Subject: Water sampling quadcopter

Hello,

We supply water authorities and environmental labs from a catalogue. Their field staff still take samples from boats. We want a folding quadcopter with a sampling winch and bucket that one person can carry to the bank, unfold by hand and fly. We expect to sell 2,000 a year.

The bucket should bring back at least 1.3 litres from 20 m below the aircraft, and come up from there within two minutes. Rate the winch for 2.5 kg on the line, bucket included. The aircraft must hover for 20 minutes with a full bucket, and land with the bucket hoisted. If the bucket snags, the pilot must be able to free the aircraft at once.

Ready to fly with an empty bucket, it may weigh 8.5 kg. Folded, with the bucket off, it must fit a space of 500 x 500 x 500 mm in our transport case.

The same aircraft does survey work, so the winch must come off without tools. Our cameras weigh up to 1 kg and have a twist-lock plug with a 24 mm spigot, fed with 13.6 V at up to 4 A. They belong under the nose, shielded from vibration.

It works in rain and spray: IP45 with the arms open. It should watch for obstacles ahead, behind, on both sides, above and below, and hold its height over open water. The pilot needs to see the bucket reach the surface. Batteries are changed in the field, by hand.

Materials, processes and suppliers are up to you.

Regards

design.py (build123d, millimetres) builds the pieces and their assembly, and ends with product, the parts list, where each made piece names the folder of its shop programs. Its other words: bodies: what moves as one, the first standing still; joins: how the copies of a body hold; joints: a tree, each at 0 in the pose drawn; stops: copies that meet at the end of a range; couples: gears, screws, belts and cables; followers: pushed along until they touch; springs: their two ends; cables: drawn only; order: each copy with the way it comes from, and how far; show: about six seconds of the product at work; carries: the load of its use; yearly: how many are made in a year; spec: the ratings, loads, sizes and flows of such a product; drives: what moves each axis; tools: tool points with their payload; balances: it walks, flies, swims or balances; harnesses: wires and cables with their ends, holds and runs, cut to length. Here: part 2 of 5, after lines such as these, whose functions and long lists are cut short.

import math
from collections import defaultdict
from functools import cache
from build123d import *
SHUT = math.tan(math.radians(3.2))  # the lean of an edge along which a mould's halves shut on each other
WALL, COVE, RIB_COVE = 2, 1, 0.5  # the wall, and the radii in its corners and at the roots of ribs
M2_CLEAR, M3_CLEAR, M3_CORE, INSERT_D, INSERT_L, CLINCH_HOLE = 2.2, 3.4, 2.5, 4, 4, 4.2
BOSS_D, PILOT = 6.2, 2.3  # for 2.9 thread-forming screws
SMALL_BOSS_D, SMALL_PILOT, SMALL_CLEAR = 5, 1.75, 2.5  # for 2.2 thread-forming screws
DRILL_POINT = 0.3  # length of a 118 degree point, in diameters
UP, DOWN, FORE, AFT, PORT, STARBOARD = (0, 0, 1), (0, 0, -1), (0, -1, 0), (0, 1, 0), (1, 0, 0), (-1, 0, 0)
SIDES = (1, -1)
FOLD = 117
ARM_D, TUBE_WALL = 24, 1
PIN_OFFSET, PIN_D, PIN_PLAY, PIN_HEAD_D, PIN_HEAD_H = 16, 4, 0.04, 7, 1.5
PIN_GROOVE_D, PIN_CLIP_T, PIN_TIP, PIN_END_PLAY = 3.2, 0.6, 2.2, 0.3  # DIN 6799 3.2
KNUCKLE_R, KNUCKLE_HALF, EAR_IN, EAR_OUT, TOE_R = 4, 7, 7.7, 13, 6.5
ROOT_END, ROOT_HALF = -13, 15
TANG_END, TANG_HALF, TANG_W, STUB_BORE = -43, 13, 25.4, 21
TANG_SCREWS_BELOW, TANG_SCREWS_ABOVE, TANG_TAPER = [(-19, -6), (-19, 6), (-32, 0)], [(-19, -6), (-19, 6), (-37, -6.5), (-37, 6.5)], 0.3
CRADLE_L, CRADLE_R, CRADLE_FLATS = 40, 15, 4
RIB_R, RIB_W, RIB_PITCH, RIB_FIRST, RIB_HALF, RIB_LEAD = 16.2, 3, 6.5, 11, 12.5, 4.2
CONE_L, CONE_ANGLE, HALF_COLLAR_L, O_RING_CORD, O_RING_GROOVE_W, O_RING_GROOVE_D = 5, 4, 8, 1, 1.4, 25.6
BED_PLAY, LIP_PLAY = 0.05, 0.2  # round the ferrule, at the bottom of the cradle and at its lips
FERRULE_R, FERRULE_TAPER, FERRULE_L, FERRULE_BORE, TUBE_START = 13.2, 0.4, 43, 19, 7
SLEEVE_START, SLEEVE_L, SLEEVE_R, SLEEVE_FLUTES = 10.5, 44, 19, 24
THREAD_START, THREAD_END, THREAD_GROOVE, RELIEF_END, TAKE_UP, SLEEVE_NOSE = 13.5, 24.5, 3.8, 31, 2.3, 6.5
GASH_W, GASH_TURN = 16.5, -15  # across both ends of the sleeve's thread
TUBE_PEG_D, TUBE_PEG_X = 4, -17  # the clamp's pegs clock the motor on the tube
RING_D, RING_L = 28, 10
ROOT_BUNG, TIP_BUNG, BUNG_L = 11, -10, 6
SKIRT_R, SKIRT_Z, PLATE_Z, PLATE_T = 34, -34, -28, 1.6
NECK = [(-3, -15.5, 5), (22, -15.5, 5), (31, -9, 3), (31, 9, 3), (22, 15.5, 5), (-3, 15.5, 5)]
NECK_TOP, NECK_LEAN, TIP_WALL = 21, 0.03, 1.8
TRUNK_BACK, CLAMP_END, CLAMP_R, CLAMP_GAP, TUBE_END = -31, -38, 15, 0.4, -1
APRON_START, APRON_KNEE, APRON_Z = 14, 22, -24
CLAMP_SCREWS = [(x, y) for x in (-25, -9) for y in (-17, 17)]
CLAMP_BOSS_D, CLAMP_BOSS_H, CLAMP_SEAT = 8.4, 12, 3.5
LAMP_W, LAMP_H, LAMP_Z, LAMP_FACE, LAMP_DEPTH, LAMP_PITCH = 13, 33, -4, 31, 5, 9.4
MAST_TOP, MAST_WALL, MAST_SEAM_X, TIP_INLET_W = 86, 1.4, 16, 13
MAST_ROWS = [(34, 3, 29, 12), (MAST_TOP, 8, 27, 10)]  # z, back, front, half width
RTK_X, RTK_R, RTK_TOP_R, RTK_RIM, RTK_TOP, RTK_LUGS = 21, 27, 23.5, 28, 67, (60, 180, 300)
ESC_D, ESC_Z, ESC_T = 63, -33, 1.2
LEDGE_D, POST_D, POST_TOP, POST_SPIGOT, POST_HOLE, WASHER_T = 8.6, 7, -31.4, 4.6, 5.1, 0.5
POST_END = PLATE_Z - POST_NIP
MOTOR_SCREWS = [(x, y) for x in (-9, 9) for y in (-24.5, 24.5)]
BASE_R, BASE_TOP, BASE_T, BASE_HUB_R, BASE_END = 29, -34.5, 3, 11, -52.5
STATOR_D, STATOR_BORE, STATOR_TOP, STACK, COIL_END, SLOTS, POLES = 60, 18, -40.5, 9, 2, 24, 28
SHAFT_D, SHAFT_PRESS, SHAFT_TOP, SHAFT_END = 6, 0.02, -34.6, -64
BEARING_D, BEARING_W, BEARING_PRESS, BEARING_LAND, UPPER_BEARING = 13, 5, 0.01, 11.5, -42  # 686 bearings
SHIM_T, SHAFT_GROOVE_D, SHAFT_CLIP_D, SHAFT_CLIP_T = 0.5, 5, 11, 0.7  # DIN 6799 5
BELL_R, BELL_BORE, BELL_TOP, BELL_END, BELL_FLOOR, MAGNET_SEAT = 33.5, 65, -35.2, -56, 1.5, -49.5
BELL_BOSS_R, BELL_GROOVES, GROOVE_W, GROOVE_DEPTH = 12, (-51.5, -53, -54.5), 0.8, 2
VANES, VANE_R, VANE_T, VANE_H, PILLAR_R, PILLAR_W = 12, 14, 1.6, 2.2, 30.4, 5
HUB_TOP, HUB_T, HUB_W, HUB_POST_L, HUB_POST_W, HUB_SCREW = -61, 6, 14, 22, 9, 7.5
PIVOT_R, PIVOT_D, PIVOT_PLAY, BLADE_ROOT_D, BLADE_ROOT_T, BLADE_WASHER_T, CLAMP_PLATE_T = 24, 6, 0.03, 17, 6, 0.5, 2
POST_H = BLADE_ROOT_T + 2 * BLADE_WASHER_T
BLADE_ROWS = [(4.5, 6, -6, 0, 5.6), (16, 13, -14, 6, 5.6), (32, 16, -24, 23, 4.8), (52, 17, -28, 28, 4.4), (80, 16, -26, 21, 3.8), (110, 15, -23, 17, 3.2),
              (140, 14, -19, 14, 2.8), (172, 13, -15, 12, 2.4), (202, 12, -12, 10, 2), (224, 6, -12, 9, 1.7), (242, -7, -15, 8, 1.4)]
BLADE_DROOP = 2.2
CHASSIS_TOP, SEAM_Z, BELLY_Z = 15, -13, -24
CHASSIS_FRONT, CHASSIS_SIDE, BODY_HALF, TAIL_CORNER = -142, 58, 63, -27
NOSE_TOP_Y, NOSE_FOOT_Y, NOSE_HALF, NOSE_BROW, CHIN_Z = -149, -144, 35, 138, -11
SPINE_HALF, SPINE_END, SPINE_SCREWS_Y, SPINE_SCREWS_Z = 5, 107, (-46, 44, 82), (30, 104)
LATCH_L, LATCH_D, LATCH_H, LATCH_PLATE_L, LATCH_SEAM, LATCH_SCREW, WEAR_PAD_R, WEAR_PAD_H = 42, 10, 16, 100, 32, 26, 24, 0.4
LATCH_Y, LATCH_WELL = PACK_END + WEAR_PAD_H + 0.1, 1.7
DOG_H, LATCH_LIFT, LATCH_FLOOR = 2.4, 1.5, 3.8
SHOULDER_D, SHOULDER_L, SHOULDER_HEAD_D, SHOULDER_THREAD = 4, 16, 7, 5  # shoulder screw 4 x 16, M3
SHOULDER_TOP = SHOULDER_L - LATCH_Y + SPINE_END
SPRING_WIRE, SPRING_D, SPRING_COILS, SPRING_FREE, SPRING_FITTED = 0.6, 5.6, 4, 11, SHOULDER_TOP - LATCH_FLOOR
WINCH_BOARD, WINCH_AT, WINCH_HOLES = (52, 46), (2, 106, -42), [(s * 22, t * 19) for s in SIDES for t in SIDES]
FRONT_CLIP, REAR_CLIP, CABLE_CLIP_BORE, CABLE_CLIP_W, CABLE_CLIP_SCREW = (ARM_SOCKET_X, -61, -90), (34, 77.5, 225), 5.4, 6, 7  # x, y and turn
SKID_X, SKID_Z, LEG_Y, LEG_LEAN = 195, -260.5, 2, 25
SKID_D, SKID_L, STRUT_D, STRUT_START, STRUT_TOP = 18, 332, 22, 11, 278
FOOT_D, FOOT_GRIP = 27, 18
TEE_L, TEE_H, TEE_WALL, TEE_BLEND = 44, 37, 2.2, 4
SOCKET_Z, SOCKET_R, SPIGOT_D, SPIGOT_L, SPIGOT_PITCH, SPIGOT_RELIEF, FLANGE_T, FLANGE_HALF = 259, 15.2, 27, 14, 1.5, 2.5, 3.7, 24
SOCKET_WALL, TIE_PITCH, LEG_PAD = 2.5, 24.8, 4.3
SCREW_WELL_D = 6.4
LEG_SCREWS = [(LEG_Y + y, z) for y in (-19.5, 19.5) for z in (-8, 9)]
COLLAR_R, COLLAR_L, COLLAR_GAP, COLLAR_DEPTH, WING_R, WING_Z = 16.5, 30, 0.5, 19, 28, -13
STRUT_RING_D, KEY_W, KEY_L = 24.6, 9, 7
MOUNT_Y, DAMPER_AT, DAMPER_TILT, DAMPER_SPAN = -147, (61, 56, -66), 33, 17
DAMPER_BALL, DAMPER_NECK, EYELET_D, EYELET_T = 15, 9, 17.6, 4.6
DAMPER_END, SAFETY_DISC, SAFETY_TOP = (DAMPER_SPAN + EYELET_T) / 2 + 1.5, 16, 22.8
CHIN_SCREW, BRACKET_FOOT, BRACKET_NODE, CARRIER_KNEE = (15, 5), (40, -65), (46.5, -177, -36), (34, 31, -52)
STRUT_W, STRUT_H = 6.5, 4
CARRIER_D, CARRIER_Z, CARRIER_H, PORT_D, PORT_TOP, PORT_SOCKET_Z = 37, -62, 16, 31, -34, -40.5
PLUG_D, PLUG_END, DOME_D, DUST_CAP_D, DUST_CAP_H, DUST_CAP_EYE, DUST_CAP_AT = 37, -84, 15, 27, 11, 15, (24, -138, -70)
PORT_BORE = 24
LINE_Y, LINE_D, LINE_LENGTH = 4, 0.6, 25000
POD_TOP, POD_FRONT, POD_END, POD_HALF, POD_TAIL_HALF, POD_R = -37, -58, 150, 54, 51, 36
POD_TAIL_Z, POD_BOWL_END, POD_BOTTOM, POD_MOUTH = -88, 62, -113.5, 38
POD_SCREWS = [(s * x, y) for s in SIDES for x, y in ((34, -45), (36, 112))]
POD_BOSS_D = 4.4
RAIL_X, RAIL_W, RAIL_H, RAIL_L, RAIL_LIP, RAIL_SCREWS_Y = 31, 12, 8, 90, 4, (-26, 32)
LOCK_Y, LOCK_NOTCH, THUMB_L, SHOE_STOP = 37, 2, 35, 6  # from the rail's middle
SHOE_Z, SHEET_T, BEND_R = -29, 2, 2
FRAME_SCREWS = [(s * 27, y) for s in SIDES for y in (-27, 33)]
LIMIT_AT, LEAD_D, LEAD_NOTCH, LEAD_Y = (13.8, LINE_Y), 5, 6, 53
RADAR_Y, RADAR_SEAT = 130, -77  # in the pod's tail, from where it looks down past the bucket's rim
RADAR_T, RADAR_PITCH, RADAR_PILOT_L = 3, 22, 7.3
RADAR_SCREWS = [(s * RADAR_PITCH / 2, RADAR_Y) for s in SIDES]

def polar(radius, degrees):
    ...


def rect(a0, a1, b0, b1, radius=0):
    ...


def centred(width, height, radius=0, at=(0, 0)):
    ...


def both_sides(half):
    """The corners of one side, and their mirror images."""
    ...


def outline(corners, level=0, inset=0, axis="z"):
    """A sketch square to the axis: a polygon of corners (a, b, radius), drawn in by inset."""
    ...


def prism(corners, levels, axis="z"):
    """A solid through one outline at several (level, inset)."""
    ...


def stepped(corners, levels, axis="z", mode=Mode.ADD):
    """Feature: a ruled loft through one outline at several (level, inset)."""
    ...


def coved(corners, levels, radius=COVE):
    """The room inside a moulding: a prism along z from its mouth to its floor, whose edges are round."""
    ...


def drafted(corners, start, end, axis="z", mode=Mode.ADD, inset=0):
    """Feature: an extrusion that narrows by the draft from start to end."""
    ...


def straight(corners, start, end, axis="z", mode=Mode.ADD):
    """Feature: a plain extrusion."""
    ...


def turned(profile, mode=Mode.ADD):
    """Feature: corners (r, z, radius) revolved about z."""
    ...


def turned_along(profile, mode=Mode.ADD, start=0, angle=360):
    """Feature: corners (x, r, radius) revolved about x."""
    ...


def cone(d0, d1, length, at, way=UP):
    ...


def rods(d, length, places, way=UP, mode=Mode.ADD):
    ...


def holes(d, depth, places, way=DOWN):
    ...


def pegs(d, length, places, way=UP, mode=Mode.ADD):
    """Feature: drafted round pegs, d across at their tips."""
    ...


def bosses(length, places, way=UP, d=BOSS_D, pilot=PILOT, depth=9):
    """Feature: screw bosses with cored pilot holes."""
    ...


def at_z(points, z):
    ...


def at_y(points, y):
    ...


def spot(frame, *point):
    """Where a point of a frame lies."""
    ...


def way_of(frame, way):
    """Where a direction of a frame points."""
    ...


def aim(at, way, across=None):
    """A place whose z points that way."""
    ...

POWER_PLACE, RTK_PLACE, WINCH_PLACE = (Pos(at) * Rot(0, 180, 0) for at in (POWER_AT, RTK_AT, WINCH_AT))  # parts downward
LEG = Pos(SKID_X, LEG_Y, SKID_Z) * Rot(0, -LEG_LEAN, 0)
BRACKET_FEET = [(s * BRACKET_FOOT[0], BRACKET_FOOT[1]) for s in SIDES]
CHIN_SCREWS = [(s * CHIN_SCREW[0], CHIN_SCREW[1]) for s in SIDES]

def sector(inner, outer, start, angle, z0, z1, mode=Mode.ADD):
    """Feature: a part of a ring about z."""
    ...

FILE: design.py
@cache
def make_latch_plate():
    thick = LATCH_Y - SPINE_END
    with BuildPart() as plate:
        drafted(centred(2 * SPINE_HALF, LATCH_PLATE_L, 1.5), -thick, 0)
        for start in (0, 180):  # two dogs lock the latch and limit it to a quarter turn
            sector(2.9, 4.8, start, 45, 0, DOG_H)
        for side in SIDES:  # seams, and a framed pad on each side of the hub
            drafted(centred(2 * SPINE_HALF + 2, 0.6, at=(0, side * LATCH_SEAM)), 0, -0.4, mode=Mode.SUBTRACT)
            drafted(centred(7.6, 13, 1.5, (0, side * 12.5)), 0, -1, mode=Mode.SUBTRACT)
            drafted(centred(5.4, 10.8, 1, (0, side * 12.5)), -1, -0.1)
        for k in range(3):  # drain slots
            drafted(centred(4, 1.2, 0.5, (0, LATCH_SEAM + 6 + 3 * k)), 0, -1.5, mode=Mode.SUBTRACT)
        for side in SIDES:  # reliefs for the scar of the spine's gate
            drafted(centred(6, 19, 1, (0, side * (LATCH_PLATE_L / 2 - 11))), -thick, 0.5 - thick, mode=Mode.SUBTRACT)
        holes(M3_CLEAR, thick, [(0, side * LATCH_SCREW, 0) for side in SIDES])
        holes(SCREW_WELL_D, LATCH_WELL, [(0, side * LATCH_SCREW, 0) for side in SIDES])
        holes(SHOULDER_D + 0.1, thick, [(0, 0, 0)])
    return plate.part


@cache
def make_latch():
    """Its spring drops it over the plate's dogs when it is shut; it is pulled out to be turned."""
    ledge = SHOULDER_TOP - LATCH_LIFT
    with BuildPart() as latch:
        pegs(LATCH_D - 0.3, LATCH_H, [(0, 0, 0)])
        stepped(centred(LATCH_L, 4.6, 2.2), [(0, 0), (7, 0.15), (8, 1)])
        for start in (0, 180):
            sector(1.5, 6, start - 90, 135, 0, DOG_H - LATCH_LIFT + 0.3, Mode.SUBTRACT)
            sector(1.5, 6, start - 3, 48, 0, DOG_H + 0.1, Mode.SUBTRACT)
        holes(SHOULDER_D + 0.1, LATCH_FLOOR, [(0, 0, 0)], UP)
        pegs(SPRING_D + 0.2, ledge - LATCH_FLOOR, [(0, 0, ledge)], DOWN, Mode.SUBTRACT)
        pegs(SHOULDER_HEAD_D + 0.3, LATCH_H - ledge, [(0, 0, LATCH_H)], DOWN, Mode.SUBTRACT)
    return latch.part


@cache
def make_latch_spring():
    with BuildPart() as spring:
        turned(rect(SPRING_D / 2 - SPRING_WIRE, SPRING_D / 2, 0, SPRING_FITTED))
    return spring.part


# ======================================================================== arms

STUB_OCTAGON = [(0, ROOT_HALF), (-6.5, ROOT_HALF - 0.2), (-ROOT_HALF, 6.5), (-ROOT_HALF, -6.5), (-6.5, 0.2 - ROOT_HALF), (0, -ROOT_HALF),
                (6.5, 0.2 - ROOT_HALF), (ROOT_HALF, -6.5), (ROOT_HALF, 6.5), (6.5, ROOT_HALF - 0.2)]
TANG_THREAD = 7


def on_cone(x):
    """A point of the cone on which the lock sleeve seats."""
    return x, CRADLE_R - 0.05 - (x - CRADLE_L + CONE_L) * math.tan(math.radians(CONE_ANGLE))


def tang_holes(roll):
    """Mouth and direction of the tapped holes in a stub's tang."""
    level = Rot(-roll, 0, 0)
    return [(spot(level, x, y, z), way_of(level, way)) for points, z, way in ((TANG_SCREWS_BELOW, -TANG_HALF, UP), (TANG_SCREWS_ABOVE, TANG_HALF, DOWN)) for x, y in points]


@cache
def make_stub(roll, as_cast=False):
    """The fixed half of a fold: tang, eight-sided collar, two ears, and the ribbed cradle into which the arm swings."""
    with BuildPart() as rib:
        turned_along([(-0.1, CRADLE_R - 0.5), (0.1, RIB_R), (RIB_W - 0.1, RIB_R), (RIB_W + 0.1, CRADLE_R - 0.5)], start=100, angle=160)
    with BuildPart() as ribs:  # three turns of a right-hand thread
        add([Pos(RIB_FIRST + k * RIB_PITCH, 0) * rib.part.rotate(Axis.Y, -RIB_LEAD) for k in range(3)])
        straight(rect(0, CRADLE_L, -20, 0), -RIB_HALF, RIB_HALF, mode=Mode.INTERSECT)
    with BuildPart() as ears:
        straight([(ROOT_END + 1, 6), (0, 6), (0, PIN_OFFSET - KNUCKLE_R), (KNUCKLE_R, PIN_OFFSET - KNUCKLE_R, KNUCKLE_R - 0.1), (KNUCKLE_R, PIN_OFFSET + KNUCKLE_R, KNUCKLE_R - 0.1),
                  (-3, PIN_OFFSET + KNUCKLE_R, 4), (ROOT_END + 2, 14)], -EAR_OUT - 1, EAR_OUT + 1)
        straight([(5, -EAR_OUT - 0.1), (21, 0.1 - EAR_OUT), (21, EAR_OUT - 0.1), (5, EAR_OUT + 0.1)], ROOT_END, 5, "x", Mode.INTERSECT)
    with BuildPart() as fork:  # the room between the ears
        notch = KNUCKLE_R + 0.7
        straight([(-notch, PIN_OFFSET - notch), (6, PIN_OFFSET - notch), (6, 25), (ROOT_END, 25), (ROOT_END, PIN_OFFSET), (-notch - 0.1, PIN_OFFSET)], -EAR_OUT, EAR_OUT)
        straight([(11, -EAR_IN), (26, -EAR_IN - 0.15), (26, EAR_IN + 0.15), (11, EAR_IN)], ROOT_END, 6, "x", Mode.INTERSECT)
    with BuildPart() as bore:  # the cable way; its flat floor gives the middle screw its thread
        turned_along([(TANG_END, 0), (TANG_END, STUB_BORE / 2 + 0.6), (TANG_END + 1, STUB_BORE / 2), (0, FERRULE_BORE / 2), (0, 0)])
        add(prism([(TANG_END, -8.8), (0, -8.2), (0, -20), (TANG_END, -20)], [(-15, 0), (15, 0)], "y").rotate(Axis.X, -roll), mode=Mode.SUBTRACT)
    with BuildPart() as stub:
        straight(STUB_OCTAGON, ROOT_END, 0, "x")
        stepped(STUB_OCTAGON[:6], [(0, 0), (CRADLE_FLATS - 0.4, 0), (CRADLE_FLATS, 1.45)], "x")
        turned_along([(0, 0), (0, CRADLE_R - 0.05), on_cone(CRADLE_L - CONE_L), on_cone(CRADLE_L), (CRADLE_L, 0)], start=90, angle=180)
        add(ribs.part)
        add(cone(2 * (FERRULE_R + LIP_PLAY), 2 * (FERRULE_R + FERRULE_TAPER + LIP_PLAY), CRADLE_L, (0, LIP_PLAY - BED_PLAY, 0), PORT), mode=Mode.SUBTRACT)
        add(ears.part)
        add(fork.part, mode=Mode.SUBTRACT)
        add(prism(centred(TANG_W, 2 * TANG_HALF, 4), [(ROOT_END, 0), (TANG_END, TANG_TAPER)], "x").rotate(Axis.X, -roll))
        add(bore.part, mode=Mode.SUBTRACT)
        if not as_cast:
            holes(PIN_D, 2 * ROOT_HALF, [(0, PIN_OFFSET, ROOT_HALF)])
            for at, way in tang_holes(roll):
                holes(3, TANG_THREAD, [at], way)
    return stub.part


@cache
def make_ferrule():
    """The moving half of a fold, milled, and bonded over the tube's end in a jig that takes both by their cross holes. Its toe stops the folded arm; its half collar completes the cradle's cone."""
    toe = polar(TOE_R, 180 - FOLD)
    heel = polar(KNUCKLE_R - 0.5, 180 - FOLD)
    with BuildPart() as ferrule:
        turned_along([(0, 0), (0, FERRULE_R), (FERRULE_L, FERRULE_R + FERRULE_TAPER * FERRULE_L / CRADLE_L), (FERRULE_L, 0)])
        collar = CRADLE_L - HALF_COLLAR_L  # its edges land on the cradle's lips and keep the cradle from twisting
        turned_along([(collar - 1, FERRULE_R), (collar, CRADLE_R - 0.05), on_cone(CRADLE_L - CONE_L), on_cone(CRADLE_L), (CRADLE_L + 0.3, FERRULE_R)], start=-90, angle=180)
        straight([(0.35, -16), (0.1, 0), (0.35, 16), (-1, 16), (-1, -16)], -16, 16, "y", Mode.SUBTRACT)
        for way in (UP, DOWN):
            pegs(2 * KNUCKLE_R - 0.2, KNUCKLE_HALF, [(0, PIN_OFFSET, 0)], way)
        web = [(0.4, 10), (SLEEVE_START - TAKE_UP, 10), (SLEEVE_START - TAKE_UP, 14), (4.6, PIN_OFFSET + toe[1] - 0.8), (toe[0], PIN_OFFSET + toe[1]), (heel[0], PIN_OFFSET + heel[1]), (0.4, PIN_OFFSET)]
        stepped(web, [(-KNUCKLE_HALF, 0.1), (0, 0), (KNUCKLE_HALF, 0.1)])
        turned_along([(0, 0), (0, FERRULE_BORE / 2), (TUBE_START, FERRULE_BORE / 2 + 0.2), (TUBE_START, ARM_D / 2 + 0.02), (FERRULE_L, ARM_D / 2 + 0.36), (FERRULE_L, 0)], Mode.SUBTRACT)
        holes(PIN_D, 2 * KNUCKLE_HALF, [(0, PIN_OFFSET, KNUCKLE_HALF)])
    return ferrule.part


PIN_R, PIN_GRIP = (PIN_D - PIN_PLAY) / 2, 2 * EAR_OUT + PIN_END_PLAY
PIN_PROFILE = [(0, PIN_HEAD_H), (PIN_HEAD_D / 2 - 0.5, PIN_HEAD_H), (PIN_HEAD_D / 2, PIN_HEAD_H - 0.5), (PIN_HEAD_D / 2, 0), (PIN_R, 0),
               (PIN_R, 0.4 - PIN_GRIP - PIN_TIP), (PIN_R - 0.4, -PIN_GRIP - PIN_TIP), (0, -PIN_GRIP - PIN_TIP)]
PIN_GROOVE = (-PIN_GRIP - PIN_CLIP_T - 0.05, -PIN_GRIP)


@cache
def make_hinge_pin():
    with BuildPart() as pin:
        turned(PIN_PROFILE)
        turned(rect(PIN_GROOVE_D / 2, PIN_D, *PIN_GROOVE), Mode.SUBTRACT)
    return pin.part


SLEEVE_END, THREAD_FLANK, THREAD_ROOT = SLEEVE_START + SLEEVE_L, RIB_FIRST - 0.1, RIB_R + 0.2
O_RING_X = SLEEVE_END - 3.8


@cache
def make_lock_sleeve(as_moulded=False):
    """Drawn screwed home. Two turns on the cradle's ribs draw its self-locking cone over cradle and ferrule; the thread has room to take up wear."""
    end, mouth, shoulder, seat = SLEEVE_END, THREAD_ROOT + 0.3, SLEEVE_END - SLEEVE_NOSE, on_cone(CRADLE_L + TAKE_UP)
    with BuildPart() as sleeve:
        turned_along([(SLEEVE_START, mouth), (SLEEVE_START, SLEEVE_R + 1.2), (SLEEVE_START + 2.5, SLEEVE_R + 1.1), (SLEEVE_START + 4, SLEEVE_R + 0.2), (end - 8, SLEEVE_R - 0.6, 5), (end, ARM_D / 2 + 2.4),
                      (end, ARM_D / 2 + 0.12), (shoulder, ARM_D / 2 + 0.2), (shoulder, seat[1] - 0.1), seat, on_cone(CRADLE_L - CONE_L - 1), (THREAD_START, CRADLE_R + 0.3), (THREAD_START - 0.2, mouth - 0.1)])
        flute = prism(centred(1.6, 3, at=(0, SLEEVE_R + 0.9)), [(SLEEVE_START + 9, 0.3), (end - 3, -0.4)], "x")
        add([flute.rotate(Axis.X, k * 360 / SLEEVE_FLUTES) for k in range(SLEEVE_FLUTES)], mode=Mode.SUBTRACT)
        gash = prism(rect(0, SLEEVE_R, -GASH_W / 2, GASH_W / 2), [(SLEEVE_START, -0.2), (THREAD_END + 1, 0)], "x").rotate(Axis.X, GASH_TURN)
        add(gash & cone(2 * mouth - 0.2, 2 * THREAD_ROOT + 0.1, THREAD_END + 1 - SLEEVE_START, (SLEEVE_START, 0, 0), PORT), mode=Mode.SUBTRACT)  # it leaves the thread blunt ends
        if not as_moulded:
            turn = Solid.sweep(outline(rect(CRADLE_R - 0.5, THREAD_ROOT, 0, THREAD_GROOVE), axis="y"), Edge.make_helix(RIB_PITCH, RIB_PITCH, CRADLE_R), is_frenet=True)
            turned_along(rect(THREAD_END, RELIEF_END, 0, THREAD_ROOT + 0.1), Mode.SUBTRACT)
            for k in range(3):
                add(aim((THREAD_FLANK + (k - 0.25) * RIB_PITCH, 0, 0), PORT, UP) * turn, mode=Mode.SUBTRACT)
            turned_along(rect(O_RING_X - O_RING_GROOVE_W / 2, O_RING_X + O_RING_GROOVE_W / 2, 0, O_RING_GROOVE_D / 2), Mode.SUBTRACT)
    return sleeve.part


@cache
def make_stop_ring():
    with BuildPart() as ring:
        turned([(ARM_D / 2 + 0.03, 0), (RING_D / 2, 0), (RING_D / 2 - 0.3, RING_L, 1), (ARM_D / 2 + 0.03, RING_L)])
    return ring.part


@cache
def make_tube_bung():
    """Grips the harness in the arm's tube"""
    bore, outside = CABLE_CLIP_BORE / 2, ARM_D / 2 - TUBE_WALL
    with BuildPart() as bung:
        turned([(bore, 0), (outside + 0.45, 0), (outside + 0.3, BUNG_L - 1), (outside - 0.6, BUNG_L), (bore, BUNG_L)])
    return bung.part

@cache
def make_tube(d, length):
    with BuildPart() as tube:
        turned(rect(d / 2 - TUBE_WALL, d / 2, 0, length))
    return tube.part


@cache
def make_arm_tube(arm_length):
    """A cross hole takes the clamp's pegs; in the bonding jig it clocks the tube to the hinge"""
    with BuildPart() as tube:
        add(make_tube(ARM_D, arm_length + TUBE_END - TUBE_START))
        holes(TUBE_PEG_D, ARM_D, [(0, -ARM_D / 2, arm_length + TUBE_PEG_X - TUBE_START)], AFT)
    return tube.part


def tube_peg(side):
    """Feature: the peg that enters the tube from above (1) or below (-1)"""
    pegs(TUBE_PEG_D - 0.08, TUBE_WALL + 0.8, [(TUBE_PEG_X, 0, side * (ARM_D / 2 + 0.2))], (0, 0, -side))


TRUNK = [(TRUNK_BACK, -15.5, 15), *NECK[1:5], (TRUNK_BACK, 15.5, 15)]
TIP_SEAM = [(-60, 0), (APRON_START, 0), (APRON_KNEE, APRON_Z), (60, APRON_Z)]


def neck_levels(start, end, inset=0):
    return [(z, inset + (z - PLATE_Z) * NECK_LEAN) for z in (start, end)]


def clamp_pockets():
    """They core the clamp's webs from the tube's bed"""
    return [prism(centred(3.4, 28, 1, (x, 0)), [(0, 0), (0.6 - CLAMP_BOSS_H, CLAMP_BOSS_H * SHUT)]) for x, _ in CLAMP_SCREWS[::2]]


def tip_inlet():
    """The air inlet under the lamp."""
    return prism(centred(6, TIP_INLET_W, at=(LAMP_FACE, 0)), [(PLATE_Z + 0.3, 0), (APRON_Z, -0.2)])


@cache
def make_motor_housing():
    """The motor's roof and the lower half of the tube clamp. The speed controller lies under the roof."""
    ceiling = PLATE_Z - PLATE_T
    with BuildPart() as trunk:
        rods(2 * SKIRT_R + 2, PLATE_T, [(0, 0, ceiling)])
        stepped(TRUNK, neck_levels(PLATE_Z, 0))
        fillet(trunk.faces().filter_by(Axis.Z).sort_by(Axis.Z)[1].inner_wires().edges(), TIP_WALL / 2)
        turned([(0, ceiling), (SKIRT_R - 1, ceiling), (SKIRT_R - 1, PLATE_Z - 0.6), (SKIRT_R - 2, PLATE_Z + 0.4), (SKIRT_R - 2, 0), (0, 0)], Mode.INTERSECT)
        stepped(TRUNK, [(ceiling, -COVE), (0, -COVE)], mode=Mode.INTERSECT)
    with BuildPart() as housing:
        turned([(0, PLATE_Z), (SKIRT_R - 0.1, PLATE_Z, 2.4), (SKIRT_R, SKIRT_Z), (SKIRT_R - TIP_WALL, SKIRT_Z), (SKIRT_R - TIP_WALL - 0.1, ceiling, 0.8), (0, ceiling)])
        add(trunk.part)
        for x, y in CLAMP_SCREWS[::2]:  # webs to the screws' bosses
            stepped(rect(x - 3.65, x + 3.65, -CLAMP_BOSS_H - 1.3, 5, 3.4), [(y, 0), (0, -0.2), (-y, 0)], "y")
        stepped(TRUNK, neck_levels(ceiling, 6, TIP_WALL), mode=Mode.SUBTRACT)
        turned_along([(CLAMP_END, 0), (CLAMP_END + 0.3, CLAMP_R, 1), (-4, CLAMP_R), (-3.7, 0)])
        pegs(CLAMP_BOSS_D - 1.4, CLAMP_BOSS_H - 2, at_z(CLAMP_SCREWS, 0), DOWN)
        with Locations(at_z(CLAMP_SCREWS, 2.2 - CLAMP_BOSS_H)):
            Sphere(CLAMP_BOSS_D / 2 - 0.8)
        straight([(x, z - CLAMP_GAP / 2) for x, z in TIP_SEAM] + [(60, 30), (-60, 30)], -30, 30, "y", Mode.SUBTRACT)
        holes(ARM_D, 50, [(TUBE_END + 1, 0, 0)], STARBOARD)
        holes(PILOT, CLAMP_BOSS_H - 2, at_z(CLAMP_SCREWS, 0))
        add([cone(3.1, 3, 1.6, at, DOWN) for at in at_z(CLAMP_SCREWS, 0)], mode=Mode.SUBTRACT)
        add([*clamp_pockets(), tip_inlet()], mode=Mode.SUBTRACT)
        tube_peg(-1)
        pegs(POST_D + 0.6, ceiling - POST_TOP, at_z(MOTOR_SCREWS, ceiling), DOWN)
        holes(POST_HOLE, 5, at_z(MOTOR_SCREWS, PLATE_Z))
    return housing.part


@cache
def make_clamp_cap():
    """The upper half of the tube clamp, with the neck that carries lamp and antenna."""
    with BuildPart() as cap:
        stepped(NECK, neck_levels(PLATE_Z, NECK_TOP))
        turned_along([(CLAMP_END, 0), (CLAMP_END + 0.3, CLAMP_R, 1), (0, CLAMP_R), (3, CLAMP_R - 1.5), (3, 0)])
        pegs(CLAMP_BOSS_D, CLAMP_BOSS_H, at_z(CLAMP_SCREWS, 0))
        stepped(NECK, neck_levels(NECK_TOP, NECK_TOP + 2.5, MAST_WALL + 0.1))  # spigot for the antenna's cover
        stepped(NECK, neck_levels(PLATE_Z, NECK_TOP - 3, TIP_WALL) + neck_levels(NECK_TOP - 1, NECK_TOP + 2.5, MAST_WALL + 1.4), mode=Mode.SUBTRACT)
        straight([(x, z + CLAMP_GAP / 2) for x, z in TIP_SEAM] + [(60, -40), (-60, -40)], -30, 30, "y", Mode.SUBTRACT)
        holes(ARM_D, 50, [(4, 0, 0)], STARBOARD)
        tube_peg(1)
        pegs(5.9, CLAMP_BOSS_H, at_z(CLAMP_SCREWS, CLAMP_SEAT + CLAMP_BOSS_H), DOWN, Mode.SUBTRACT)
        holes(M3_CLEAR, CLAMP_SEAT, at_z(CLAMP_SCREWS, CLAMP_SEAT))
        straight(centred(LAMP_W + 0.2, LAMP_H + 0.2, 3.1, (0, LAMP_Z)), LAMP_FACE - 5, LAMP_FACE + 1, "x", Mode.SUBTRACT)
    return cap.part


@cache
def make_lamp_lens():
    with BuildPart() as lens:
        stepped(centred(LAMP_W, LAMP_H, 3), [(-LAMP_DEPTH, 0), (-0.5, 0.06), (0, 0.5)])
        add(coved(centred(LAMP_W, LAMP_H, 3), [(-LAMP_DEPTH, 1.3), (-1.5, 1.35)]), mode=Mode.SUBTRACT)
        add([cone(9, 5, 0.9, (0, s * LAMP_PITCH / 2, 0)) for s in SIDES])  # a lenslet over each lamp
    return lens.part


def mast_sections(inset):
    foot = [outline(NECK, z, lean) for z, lean in neck_levels(NECK_TOP, NECK_TOP + 3, inset)]
    plan = lambda back, front, half: [(back, -half, 5), (front - 7, -half, 5), (front, 5 - half, 3), (front, half - 5, 3), (front - 7, half, 5), (back, half, 5)]
    return foot + [outline(plan(*row), z - inset * (z == MAST_TOP), inset) for z, *row in MAST_ROWS]


@cache
def make_mast():
    with BuildPart() as seam:
        straight(centred(0.6, 40, at=(MAST_SEAM_X, 0)), MAST_ROWS[0][0] + 1, MAST_TOP + 1)
        loft(mast_sections(0.3), ruled=True, mode=Mode.SUBTRACT)
    with BuildPart() as mast:
        loft(mast_sections(0), ruled=True)
        add(seam.part, mode=Mode.SUBTRACT)
        loft(mast_sections(MAST_WALL), ruled=True, mode=Mode.SUBTRACT)
    return mast.part


RTK_SCREWS = [polar(RTK_R - 0.5, angle) for angle in RTK_LUGS]


@cache
def make_rtk_base():
    height = RTK_RIM - NECK_TOP
    with BuildPart() as base:
        turned([(0, 0), (RTK_R - 2.5, 0, 2), (RTK_R, height - 2), (RTK_R + 0.05, height), (RTK_R - 1.6, height), (RTK_R - 3.4, 2.4), (0, 2.4)])
        pegs(5.6, height - 2.5, at_z(RTK_SCREWS, height), DOWN)
        holes(4.8, 2.5, at_z(RTK_SCREWS, 0), UP)
        holes(SMALL_CLEAR, height, at_z(RTK_SCREWS, height))
        add(Pos(-RTK_X, 0, -NECK_TOP) * prism(NECK, neck_levels(NECK_TOP, NECK_TOP + 3, MAST_WALL)), mode=Mode.SUBTRACT)
        pegs(4, 5.6, [(*polar(18, angle), 2.4) for angle in (0, 110, 250)])  # the antenna's feet
    return base.part


@cache
def make_rtk_cap():
    height = RTK_TOP - RTK_RIM
    with BuildPart() as room:
        turned([(0, 0), (RTK_R - 1.5, 0), (RTK_TOP_R - 1.4, height - 1.5, 1.5), (0, height - 1.5)])
        pegs(4.8, height, at_z(RTK_SCREWS, height), DOWN, Mode.SUBTRACT)
    with BuildPart() as cap:
        turned([(0, 0), (RTK_R, 0), (RTK_TOP_R, height, 3), (0, height)])
        add([cone(5.7, 4.6, 7, at) for at in at_z(RTK_SCREWS, 0)])
        add(room.part, mode=Mode.SUBTRACT)
        holes(SMALL_PILOT, 5.8, at_z(RTK_SCREWS, 0), UP)
    return cap.part


STOCK = 0.5  # left on castings where they are turned
CLIP_WAY = centred(2 * BASE_HUB_R + 2, SHAFT_CLIP_D + 0.8), [(BASE_TOP, 0), (UPPER_BEARING + BEARING_W + 0.2, 0.15)]


@cache
def make_motor_base(as_cast=False):
    """A spoked ring with the bearing tube that carries the stator. Its posts pass board and roof, so that the screws nip the roof and then tighten on metal"""
    under, seat = BASE_TOP - BASE_T, STATOR_BORE / 2 - 0.02
    with BuildPart() as base:
        turned([(BASE_R - 2.6, BASE_TOP), (BASE_R, BASE_TOP), (BASE_R - 0.1, under), (BASE_R - 2.4, under)])
        for x, y in MOTOR_SCREWS:
            add(prism(rect(9, BASE_R - 2, -2.2, 2.2), [(BASE_TOP, 0), (under, 0.2)]).rotate(Axis.Z, math.degrees(math.atan2(y, x))))
        for d, start, end in ((LEDGE_D, BASE_TOP, under), (LEDGE_D, BASE_TOP, ESC_Z), (POST_D, ESC_Z, POST_TOP), (POST_SPIGOT + 0.1, POST_TOP, POST_END)):
            add([cone(d, d - 0.2, abs(end - start), at, UP if end > start else DOWN) for at in at_z(MOTOR_SCREWS, start)])
        hub = [(BASE_HUB_R + 0.2, BASE_TOP), (BASE_HUB_R, STATOR_TOP)]
        if as_cast:
            lower, upper = BASE_END + BEARING_W - STOCK, UPPER_BEARING + STOCK
            turned([(6.2, BASE_TOP), *hub, (BASE_HUB_R - 0.02, STATOR_TOP - STOCK), (seat + STOCK, STATOR_TOP - STOCK), (seat + 0.3, BASE_END), (6.2, BASE_END),
                    (5.9, lower), (5.1, lower), (5.4, upper), (5.85, upper)])
        else:
            bore, land = (BEARING_D - BEARING_PRESS) / 2, BEARING_LAND / 2
            turned([(bore, BASE_TOP), *hub, (seat, STATOR_TOP), (seat, BASE_END + 0.4), (seat - 0.4, BASE_END), (bore + 0.3, BASE_END), (bore, BASE_END + 0.3),
                    (bore, BASE_END + BEARING_W), (land, BASE_END + BEARING_W), (land, UPPER_BEARING), (bore, UPPER_BEARING)])
            add(cone(2 * bore + 0.6, 2 * bore, 0.3, (0, 0, BASE_TOP), DOWN), mode=Mode.SUBTRACT)
            holes(3, POST_END - under, at_z(MOTOR_SCREWS, POST_END))
        stepped(*CLIP_WAY, mode=Mode.SUBTRACT)  # the shaft's clip goes on sideways
    return base.part


HUB_SCREWS = [(s * HUB_SCREW, 0) for s in SIDES]
PIVOTS = [(s * PIVOT_R, 0) for s in SIDES]


@cache
def make_bell(as_cast=False):
    """Its vanes draw air in under the skirt, past speed controller and windings, and out through three slits; the lowest also drains it."""
    bore, floor = BELL_BORE / 2, BELL_END + BELL_FLOOR
    inside = [(bore - 0.75, floor), (5.4, floor), (4, BASE_END)]  # the shoulder carries the thrust into the lower bearing
    with BuildPart() as bell:
        if as_cast:
            turned([(0, HUB_TOP - STOCK), (BELL_BOSS_R + 0.3, HUB_TOP - STOCK), (BELL_BOSS_R + STOCK, BELL_END - STOCK), (BELL_R + 0.25, BELL_END - STOCK), (BELL_R + 0.6, BELL_TOP + STOCK),
                    (bore - 0.25, BELL_TOP + STOCK), (bore - 0.6, MAGNET_SEAT + STOCK), *inside, (2.4, BASE_END), (2.2, HUB_TOP + 2), (0, HUB_TOP + 2)])
        else:
            turned([(0, HUB_TOP), (BELL_BOSS_R, HUB_TOP), (BELL_BOSS_R, BELL_END, 0.4), (BELL_R - 0.5, BELL_END), (BELL_R, BELL_END + 0.5), (BELL_R, BELL_TOP - 0.3), (BELL_R - 0.3, BELL_TOP),
                    (bore + 0.3, BELL_TOP), (bore, BELL_TOP - 0.3), (bore, MAGNET_SEAT), (bore - 0.61, MAGNET_SEAT), *inside, (0, BASE_END)])
        vane = prism(rect(VANE_R, PILLAR_R + 0.5, -VANE_T / 2, VANE_T / 2), [(floor, 0), (floor + VANE_H, 0.15)])
        pillar = prism(rect(PILLAR_R, bore + 0.3, -PILLAR_W / 2, PILLAR_W / 2), [(floor, 0), (MAGNET_SEAT + STOCK * as_cast, 0.2)])
        add([part.rotate(Axis.Z, (k + 0.5) * 360 / VANES) for k in range(VANES) for part in (vane, pillar)])
        if not as_cast:
            for z in BELL_GROOVES:
                turned(rect(BELL_R - GROOVE_DEPTH, BELL_R + 1, z, z + GROOVE_W), Mode.SUBTRACT)
            holes(SHAFT_D - SHAFT_PRESS, 12, [(0, 0, HUB_TOP)], UP)
            holes(3, 8, at_z(HUB_SCREWS, HUB_TOP), UP)
    return bell.part


CLIP_Z = UPPER_BEARING + BEARING_W + SHIM_T


@cache
def make_motor_shaft():
    r = SHAFT_D / 2
    with BuildPart() as shaft:
        turned([(0, SHAFT_TOP), (r - 0.3, SHAFT_TOP), (r, SHAFT_TOP - 0.3), (r, SHAFT_END + 0.3), (r - 0.3, SHAFT_END), (0, SHAFT_END)])
        turned(rect(SHAFT_GROOVE_D / 2, SHAFT_D, CLIP_Z, CLIP_Z + SHAFT_CLIP_T + 0.05), Mode.SUBTRACT)
    return shaft.part


@cache
def make_propeller_hub():
    """Drawn with its posts upward; it lies on the bell with z = 0."""
    with BuildPart() as hub:
        with BuildSketch():
            SlotCenterToCenter(2 * PIVOT_R, HUB_W)
        extrude(amount=HUB_T)
        with BuildSketch(Plane.XY.offset(HUB_T)):
            SlotOverall(HUB_POST_L, HUB_POST_W)
            with Locations(PIVOTS):
                Circle(PIVOT_D / 2 - PIVOT_PLAY)
        extrude(amount=POST_H)
        holes(SHAFT_D + 0.05, HUB_T + POST_H, [(0, 0, 0)], UP)
        holes(M3_CLEAR, HUB_T + POST_H, at_z(HUB_SCREWS, 0), UP)
        holes(3, HUB_T + POST_H, at_z(PIVOTS, 0), UP)
    return hub.part


@cache
def make_clamp_plate():
    with BuildPart() as plate:
        with BuildSketch():
            SlotCenterToCenter(2 * PIVOT_R, HUB_W)
            with Locations(HUB_SCREWS + PIVOTS):
                Circle(M3_CLEAR / 2, mode=Mode.SUBTRACT)
        extrude(amount=CLAMP_PLATE_T)
    return plate.part


def camber_line(row, share):
    """A point on a blade section's middle line; share runs from the leading (0) to the trailing edge (1)."""
    span, lead, trail, angle, _ = row
    y = lead + (trail - lead) * share
    arch = 0.14 * (lead - trail) * min(angle / 15, 1)
    return Vector(span, y, y * math.tan(math.radians(angle)) + arch * (share * (1 - share) - 0.2) - BLADE_DROOP * min(max(span - 16, 0) / 50, 1))


def aerofoil(row):
    points = []
    for k in range(16):
        turn = math.pi / 2 + k * math.pi / 8
        fullness = math.tanh(2.4 * math.sin(turn))  # edges blunt enough to fill
        points.append(camber_line(row, (1 - math.cos(turn)) / 2) + Vector(0, 0, row[4] / 2 * fullness * (0.95 + 0.2 * math.cos(turn))))
    return Face(Wire([Edge.make_spline(points, periodic=True, parameters=list(range(17)))]))


@cache
def make_blade_ccw():
    with BuildPart() as blade:
        loft([aerofoil(row) for row in BLADE_ROWS])
        r, half = BLADE_ROOT_D / 2, BLADE_ROOT_T / 2
        revolve(outline([(0, -half), (r - 0.15, -half), (r, 0), (r - 0.15, half), (0, half)], axis="y").rotate(Axis.Z, 180), Axis.Z)
        holes(PIVOT_D + 0.1, BLADE_ROOT_T, [(0, 0, half)])
    return blade.part


@cache
def make_blade_cw():
    with BuildPart() as blade:
        add(make_blade_ccw())
        mirror(about=Plane.XZ, mode=Mode.REPLACE)
    return blade.part


# ======================================================================== legs

SOCKET, SOCKET_DEPTH = LEG * Pos(0, 0, SOCKET_Z), STRUT_TOP - SOCKET_Z + 1


def socket_hollow():
    """The room behind the cup, cored along the strut"""
    room = prism(rect(-60, -6, 0.6 - SOCKET_R, SOCKET_R - 0.6, 1), [(0, 0), (60, -1.2)]) - cone(STRUT_D + 5.4, STRUT_D + 3.6, 60, (0, 0, 0))
    return room & SOCKET.inverse() * prism(rect(0, 150, -50, 50), [(SEAM_Z + SOCKET_WALL, 0), (50, 0)])


@cache
def make_leg_socket(as_moulded=False):
    """A leaning cup, faired into its flange as a closed box; the collar draws the strut's keyed ring against its notched spigot."""
    level, depth, crest, root = SOCKET.inverse(), SOCKET_DEPTH, SPIGOT_D / 2, SPIGOT_D / 2 - 1
    beside = lambda x, z: level * prism(rect(x, 150, -50, 50), [(-80, 0), (z, 0)])
    with BuildPart() as flange:
        fore, aft, face = LEG_Y - FLANGE_HALF, LEG_Y + FLANGE_HALF, CHASSIS_SIDE + FLANGE_T
        straight([(fore, SEAM_Z + 0.3, 4), (LEG_Y, SEAM_Z), (aft, SEAM_Z + 0.3, 4), (aft, CHASSIS_TOP - 1, 4), (fore, CHASSIS_TOP - 1, 4)], CHASSIS_SIDE, face + 30, "x")
        cup_x = lambda z: SKID_X - (z - SKID_Z) * math.tan(math.radians(LEG_LEAN))
        fairing = lambda z: [(x, LEG_Y + y) for y, x in both_sides([(FLANGE_HALF + 0.5, 0), (FLANGE_HALF + 0.5, face - 1.5), (SOCKET_R - 1.2, cup_x(z) + 3)])]
        loft([outline(fairing(z), z) for z in (SEAM_Z, CHASSIS_TOP)], mode=Mode.INTERSECT)
    with BuildPart() as room:
        add(cone(STRUT_D - 0.8, STRUT_D - 2.6, 75, (0, 0, -SPIGOT_L)))
        add(beside(CHASSIS_SIDE + FLANGE_T, CHASSIS_TOP - 1 - SOCKET_WALL), mode=Mode.INTERSECT)
    with BuildPart() as socket:
        turned([(0, 0), (root, 0), (SOCKET_R - 0.6, 0.6), (SOCKET_R, 56), (0, 56)])
        add(beside(CHASSIS_SIDE, CHASSIS_TOP - 1), mode=Mode.INTERSECT)
        add(level * flange.part)
        add(socket_hollow(), mode=Mode.SUBTRACT)
        turned([(0, 0), (root, 0), (root, -SPIGOT_RELIEF), (crest, -SPIGOT_RELIEF - 1), (crest, 1 - SPIGOT_L), (root, -SPIGOT_L), (0, -SPIGOT_L)])
        add(room.part, mode=Mode.SUBTRACT)
        straight(centred(KEY_W + 0.2, 2 * KEY_L + 1, at=(0, -SPIGOT_L)), -20, 20, "y", Mode.SUBTRACT)
        if not as_moulded:
            holes(STRUT_D + 0.1, depth + SPIGOT_L, [(0, 0, depth)])
            add(cone(STRUT_D + 0.1, 0, STRUT_D * DRILL_POINT, (0, 0, depth)), mode=Mode.SUBTRACT)
            holes(M3_CLEAR, FLANGE_T, [spot(level, CHASSIS_SIDE, y, z) for y, z in LEG_SCREWS], way_of(level, PORT))
            holes(SCREW_WELL_D, 25, [spot(level, CHASSIS_SIDE + FLANGE_T, y, z) for y, z in LEG_SCREWS], way_of(level, PORT))
    return socket.part


WING_SECTION = both_sides([(2, 0), (1.6, -COLLAR_L)])


def collar_windows(side):
    return [prism(centred(5.6, 3, 0.8, (x, 3.8 - COLLAR_L)), [(side * 7, 0), (side * 35, -0.5)], "y") for x in (-3.8, 3.8)]


@cache
def make_leg_collar(as_moulded=False):
    bore, waist = STRUT_D / 2 + 0.15, STRUT_D / 2 + 2.6
    core = (SPIGOT_D - SPIGOT_PITCH) / 2
    thread = [(core, 0)] if as_moulded else [(core, -SPIGOT_L - 1), (SPIGOT_D / 2, -SPIGOT_L - 1), (SPIGOT_D / 2, 0)]
    wing = [(waist - 1, 0.5 - COLLAR_L), (WING_R - 0.3, 0.5 - COLLAR_L, 2), (WING_R, WING_Z), (COLLAR_R + 0.6, WING_Z + 2, 1), (COLLAR_R + 0.2, 0), (COLLAR_R - 1.5, 0), (COLLAR_R - 1.5, -COLLAR_DEPTH - 1), (waist - 1, -COLLAR_DEPTH - 1)]
    with BuildPart() as wings:
        for side in SIDES:
            straight([(side * r, *rest) for r, *rest in wing], -3, 3, "y")
        straight(WING_SECTION, -WING_R, WING_R, "x", Mode.INTERSECT)
    with BuildPart() as collar:
        turned([(COLLAR_R, 0), (COLLAR_R - 0.4, -SPIGOT_L - 6.5, 3), (waist, -SPIGOT_L - 9.5), (waist - 0.15, -COLLAR_L), (bore, -COLLAR_L), (bore + 0.15, -COLLAR_DEPTH), (core - 0.2, -COLLAR_DEPTH), *thread])
        add(wings.part)
        add([window for side in SIDES for window in collar_windows(side)], mode=Mode.SUBTRACT)
    return collar.part


@cache
def make_strut_ring():
    """Bonded on the strut in the jig that also sets the tee; its two keys keep the skid fore and aft"""
    bore, outside = STRUT_D / 2 + 0.04, STRUT_RING_D / 2
    with BuildPart() as ring:
        turned([(bore, KEY_L), (outside - 0.1, KEY_L), (outside, SPIGOT_L - COLLAR_GAP - COLLAR_DEPTH), (bore + 0.1, SPIGOT_L - COLLAR_GAP - COLLAR_DEPTH)])
        for side in SIDES:
            straight([(side * KEY_W / 2, 0), (side * 15, 0), (side * 15, KEY_L), (side * (KEY_W / 2 - KEY_L * SHUT), KEY_L)], -15, 15, "y", Mode.SUBTRACT)
    return ring.part


@cache
def make_skid_tee():
    outer, bore = SKID_D / 2 + TEE_WALL, SKID_D / 2 + 0.03
    with BuildPart() as tee:
        turned_along([(-TEE_L / 2, 0), (0.2 - TEE_L / 2, outer, 0.8), (0, outer + 2.6, 60), (TEE_L / 2 - 0.2, outer, 0.8), (TEE_L / 2, 0)], start=270)
        turned([(0, 0), (STRUT_D / 2 + 1, 0), (STRUT_D / 2 + TEE_WALL, 10), (STRUT_D / 2 + TEE_WALL - 0.2, TEE_H - 0.2), (0, TEE_H)])
        fillet(tee.edges().filter_by(GeomType.BSPLINE), TEE_BLEND)
        turned_along([(-TEE_L / 2, 0), (-TEE_L / 2, bore + 0.22), (0, bore), (TEE_L / 2, bore + 0.22), (TEE_L / 2, 0)], Mode.SUBTRACT, start=270)
        turned([(0, 2), (STRUT_D / 2 - 2.6, 2), (STRUT_D / 2 - 2.4, STRUT_START), (STRUT_D / 2 + 0.03, STRUT_START), (STRUT_D / 2 + 0.28, TEE_H), (0, TEE_H)], Mode.SUBTRACT)
    return tee.part


@cache
def make_skid_cap():
    r, bore = FOOT_D / 2, SKID_D / 2 - 0.25
    with BuildPart() as cap:
        turned([(0, 10), (r, 10, 11), *[(r - sunk, z - down) for z in (-5, -10) for sunk, down in ((0, 0), (0.8, 1), (0.8, 2), (0, 3))], (r - 0.4, -FOOT_GRIP, 1.5), (bore, -FOOT_GRIP), (bore, 0), (bore - 1.5, 0), (bore - 3, 6, 2), (0, 6)])
    return cap.part


# ======================================================================== nose mount

def damper_place(side, end):
    """The middle of a damper, z along it; end is -1 in front and 1 behind."""
    x, y, z = DAMPER_AT
    return Pos(side * x, end * y, z) * Rot(0, 0, math.degrees(math.atan2(end * y, side * x))) * Rot(0, DAMPER_TILT, 0)


DAMPERS = [damper_place(side, end) for side in SIDES for end in SIDES]


def strut(a, b, width):
    """Feature: a flat bar whose edges are drafted both ways."""
    along = Vector(b) - Vector(a)
    section = [(-width / 2, 0), (0.4 - width / 2, -STRUT_H / 2), (width / 2 - 0.4, -STRUT_H / 2), (width / 2, 0), (width / 2 - 0.4, STRUT_H / 2), (0.4 - width / 2, STRUT_H / 2)]
    extrude(aim(a, along, along.cross(Vector(UP))) * outline(section), along.length, dir=along.normalized())


def gusset_sole(foot, head, width, run):
    sunk = foot - Vector(UP)
    return sunk, sunk + Vector(head.X - foot.X, head.Y - foot.Y).normalized() * run, width + 1


def gusset(foot, head, width, run):
    """Feature: the web under a bar that rises off another, so that the mould can open"""
    rise = head - foot
    side, ridge = rise.cross(Vector(UP)).normalized() / 2, (foot, foot + rise * ((run + 0.3) / math.hypot(rise.X, rise.Y)), width + 0.1)
    loft([Face(Wire.make_polygon([a - side * w, a + side * w, b + side * w, b - side * w])) for a, b, w in (gusset_sole(foot, head, width, run), ridge)], ruled=True)


def eyelets(offset, as_moulded):
    """Feature: the four rings into which the dampers button."""
    add([place * cone(EYELET_D, EYELET_D - 3.2, EYELET_T / 2, (0, 0, offset), way) for place in DAMPERS for way in (UP, DOWN)])
    add([place * cone(DAMPER_BALL - 1, DAMPER_BALL + 6, 5, (0, 0, offset + way[2] * EYELET_T / 2), way) for place in DAMPERS for way in (UP, DOWN)], mode=Mode.SUBTRACT)
    if not as_moulded:
        add([place * cone(DAMPER_NECK, DAMPER_NECK, 10, (0, 0, offset - 5)) for place in DAMPERS], mode=Mode.SUBTRACT)


def lattice(bars, balls):
    """Feature: bars of (start, end, width) with balls of (place, radius) where they meet."""
    for bar in bars:
        strut(*bar)
    add([Pos(at) * Solid.make_sphere(radius) for at, radius in balls])


CHIN_Y = NOSE_FOOT_Y - 0.7 - MOUNT_Y


def bracket_side(side):
    """The bars of one side: from the chin to the node, on to both dampers, and back to the foot under the belly."""
    shoulder, node = Vector(side * 24, CHIN_Y - 3, 0), Vector(side * BRACKET_NODE[0], BRACKET_NODE[1] - MOUNT_Y, BRACKET_NODE[2])
    front, rear = (Vector(spot(damper_place(side, end), 0, 0, DAMPER_SPAN / 2)) for end in (-1, 1))
    ankle = Vector(side * (BRACKET_FOOT[0] + 1.5), BRACKET_FOOT[1] - MOUNT_Y - 4, BELLY_Z - 2.2)
    return [(shoulder, node, STRUT_W), (node, front, STRUT_W), (node, rear, 5), (node + (rear - node) * 0.7, ankle, 4.6)]


BRACKET_BARS = [*bracket_side(1), *bracket_side(-1), *[(bracket_side(-1)[0][k], bracket_side(1)[0][k], 5) for k in (0, 1)]]
BRACKET_GUSSETS = [web for (shoulder, node, width), _, _, brace in map(bracket_side, SIDES) for web in ((node, shoulder, width, 7), (*brace, 9.5))]
BRACKET_BALLS = [(at, 3.35) for side in SIDES for at in bracket_side(side)[0][:2]]


@cache
def make_nose_bracket(as_moulded=False):
    feet = [(x, y - MOUNT_Y) for x, y in BRACKET_FEET]
    with BuildPart() as bracket:
        lattice(BRACKET_BARS, BRACKET_BALLS)
        for web in BRACKET_GUSSETS:
            gusset(*web)
        for x, z in CHIN_SCREWS:
            straight([(x - 4.1, 0), (x + 4.1, 0), (x + 3.95, z + 4, 3), (x - 3.95, z + 4, 3)], CHIN_Y - 5, CHIN_Y, "y")
        pegs(10, 4, at_z(feet, BELLY_Z - 4))
        holes(6.2, 8, at_z(feet, BELLY_Z - 4))
        holes(M3_CLEAR, 4, at_z(feet, BELLY_Z))
        eyelets(DAMPER_SPAN / 2, as_moulded)
        if not as_moulded:
            holes(M3_CLEAR, 5, at_y(CHIN_SCREWS, CHIN_Y), FORE)
    return bracket.part


def carrier_leg(side, end):
    knee = Vector(side * CARRIER_KNEE[0], end * CARRIER_KNEE[1], CARRIER_KNEE[2])
    return [(Vector(knee.X / 4, knee.Y / 4, knee.Z), knee, STRUT_W), (knee, Vector(spot(damper_place(side, end), 0, 0, -DAMPER_SPAN / 2)), STRUT_W)]


CARRIER_BARS = [bar for side in SIDES for end in SIDES for bar in carrier_leg(side, end)]
CARRIER_BALLS = [(knee, 2.2) for _, knee, _ in CARRIER_BARS[::2]]
PORT_SCREWS = [(s * 11.5, 0) for s in SIDES]


@cache
def make_socket_carrier(as_moulded=False):
    top = CARRIER_Z + CARRIER_H
    with BuildPart() as carrier:
        lattice(CARRIER_BARS, CARRIER_BALLS)
        add(cone(CARRIER_D, CARRIER_D - 0.5, CARRIER_H, (0, 0, CARRIER_Z)))
        pegs(PORT_D + 0.2, CARRIER_H - WALL, [(0, 0, CARRIER_Z)], mode=Mode.SUBTRACT)
        holes(16.4, WALL, [(0, 0, top)])
        holes(M3_CLEAR, WALL, at_z(PORT_SCREWS, top))
        eyelets(-DAMPER_SPAN / 2, as_moulded)
    return carrier.part


@cache
def make_damper():
    """A hollow rubber ball with a button at each end."""
    neck, inner, outer, bore = DAMPER_NECK / 2, (DAMPER_SPAN - EYELET_T) / 2, (DAMPER_SPAN + EYELET_T) / 2, SHAFT_GROOVE_D / 2
    half = [(DAMPER_BALL / 2, inner - 2.6, 3), (5.4, inner), (neck, inner), (neck, outer), (6.4, outer), (5.8, DAMPER_END)]
    with BuildPart() as damper:
        turned([(bore, -DAMPER_END), *[(c[0], -c[1], *c[2:]) for c in reversed(half)], *half, (bore + 0.3, DAMPER_END)])
    return damper.part


@cache
def make_safety_pin():
    """Passes through a damper. Its disc, and the clip under its collar, are wider than the eyelets' holes."""
    r, collar = SHAFT_GROOVE_D / 2, DAMPER_END + SHAFT_CLIP_T + 0.05
    with BuildPart() as pin:
        turned([(0, -DAMPER_END - 1.8), (SAFETY_DISC / 2, -DAMPER_END - 1.7, 0.5), (SAFETY_DISC / 2, -DAMPER_END - 0.1), (r, -DAMPER_END), (r, collar), (r + 0.5, collar), (r + 0.5, collar + 1.2),
                (r, collar + 2), (r, SAFETY_TOP - 3), (r + 0.5, SAFETY_TOP - 2.5), (r + 0.5, SAFETY_TOP - 0.1, 1), (0, SAFETY_TOP)])
    return pin.part

@cache
def make_dust_cap():
    """The gimbal socket's rubber cap, which hangs beside it on a cord while a payload is plugged in. Its spigot is 0.3 tight in the socket."""
    r, spigot, top = DUST_CAP_D / 2, PORT_BORE / 2 + 0.15, DUST_CAP_H
    with BuildPart() as cap:
        turned([(0, 0), (spigot - 1, 0), (spigot - 0.02, 1.2), (spigot + 0.02, 5), (r - 0.1, 5), (r, top), (r - 2, top), (r - 2.1, 7), (spigot - 2.3, 7), (spigot - 2.5, 3), (0, 3)])
        add(prism(centred(2.6, DUST_CAP_D - 3.4), [(3, 0), (top - 0.5, 0.2)]).rotate(Axis.Z, 25))  # finger grip
        straight(rect(-2.5, 2.5, r - 1.8, DUST_CAP_EYE + 2.5, 2), top - 2, top)
        holes(1.6, 2, [(0, DUST_CAP_EYE, top)])
    return cap.part


# ======================================================================== winch and bucket

POD_PLAN = both_sides([(POD_HALF, POD_FRONT, POD_R), (POD_HALF, 60, 150), (POD_TAIL_HALF, POD_END, POD_R - 4)])


@cache
def pod_body(inset):
    """The pod's skin, or the room inside it: a deep bowl round the drum that sweeps up into a shallow tail."""
    # level, how far the sides draw in, where the section ends behind
    rows = [(POD_TOP, 0, POD_END), (-40, 0.1, POD_END - 0.1), (-46, 0.3, POD_END - 0.3), (-55, 0.6, POD_END - 0.7), (-64, 0.9, POD_END - 1.2), (-73, 1.2, POD_END - 2.4), (-80, 1.5, POD_END - 5.5),
            (-84.5, 1.8, POD_END - 12), (POD_TAIL_Z + 0.5, 2.1, POD_END - 27), (POD_TAIL_Z - 1, 2.4, POD_END - 48), (POD_TAIL_Z - 2.4, 2.6, POD_END - 68),
            (POD_TAIL_Z - 4, 2.9, POD_BOWL_END + 8), (-98, 4.4, POD_BOWL_END - 2), (-105, 7.5, POD_BOWL_END - 8), (-110.8, 12.5, POD_BOWL_END - 14), (POD_BOTTOM, 19, POD_BOWL_END - 22)]
    sections = []
    for k, (z, draw, end) in enumerate(rows):
        lift = inset * min(max(k - 2, 0) / 3, 1)
        front, half, back = POD_FRONT + draw + inset, POD_HALF - draw - inset, end - inset
        tail = half - (POD_HALF - POD_TAIL_HALF) * max(end - POD_BOWL_END, 8) / (POD_END - POD_BOWL_END)
        waist = front + 0.59 * (back - front)
        plan = both_sides([(half, front, POD_R - draw / 2 - inset), (half, waist, 150), (tail, back, POD_R - 4 - draw / 3 - inset)])
        sections.append(outline(plan, z + lift).outer_wire())
    return Solid.make_loft(sections)


@cache
def make_pod():
    with BuildPart() as posts:  # for the screws of lid and radar
        bosses(70, at_z(POD_SCREWS, POD_TOP - 70), d=POD_BOSS_D, pilot=SMALL_PILOT, depth=12)
        bosses(RADAR_SEAT - POD_TAIL_Z, at_z(RADAR_SCREWS, POD_TAIL_Z), d=POD_BOSS_D, pilot=SMALL_PILOT, depth=RADAR_PILOT_L)
        add(pod_body(WALL / 2), mode=Mode.INTERSECT)
    with BuildPart() as pod:
        add(pod_body(0))
        add(pod_body(WALL), mode=Mode.SUBTRACT)
        add(posts.part)
        holes(POD_MOUTH, 5, [(0, LINE_Y, POD_BOTTOM)], UP)
        notch = both_sides([(LEAD_NOTCH / 2 + 0.35, POD_TOP), (LEAD_NOTCH / 2, POD_TOP - LEAD_NOTCH, 2)])  # for the lead
        straight([(LEAD_Y + y, *rest) for y, *rest in notch], -POD_HALF - 1, 4 - POD_HALF, "x", Mode.SUBTRACT)
    return pod.part


@cache
def make_pod_lid():
    top = POD_TOP + WALL
    with BuildPart() as lid:
        stepped(POD_PLAN, [(POD_TOP, 0), (top - 1, 0.05), (top, 1)])
        pegs(7.4, SHOE_Z - top, at_z(FRAME_SCREWS, top))
        holes(M3_CLEAR, SHOE_Z - POD_TOP, at_z(FRAME_SCREWS, SHOE_Z))
        holes(SMALL_CLEAR, WALL, at_z(POD_SCREWS, top))
        bosses(POD_TOP - WINCH_AT[2], [(*spot(WINCH_PLACE, x, y, 0)[:2], POD_TOP) for x, y in WINCH_HOLES], DOWN, SMALL_BOSS_D, SMALL_PILOT)
    return lid.part


RAIL_SECTION = [(0, 0), (RAIL_W, 0), (RAIL_W, -RAIL_H), (0, -RAIL_H), (0, SHOE_Z - BELLY_Z), (RAIL_LIP, SHOE_Z - BELLY_Z),
                (RAIL_LIP, SHOE_Z - BELLY_Z + SHEET_T + 0.3), (0, SHOE_Z - BELLY_Z + SHEET_T + 0.3)]
RAIL_Y, LOCK_Z, SHOE_HALF = sum(RAIL_SCREWS_Y) / 2, SHOE_Z + SHEET_T / 2, RAIL_X + RAIL_LIP - 0.3


@cache
def make_rail():
    """One of the two grooved rails under the belly into which the winch slides"""
    with BuildPart() as rail:
        straight(RAIL_SECTION, -RAIL_L / 2, RAIL_L / 2, "y")
        holes(M3_CLEAR, RAIL_H, [((RAIL_W + RAIL_LIP) / 2, y - RAIL_Y, 0) for y in RAIL_SCREWS_Y])
        holes(3, RAIL_W, [(RAIL_W, LOCK_Y, LOCK_Z - BELLY_Z)], STARBOARD)
    return rail.part
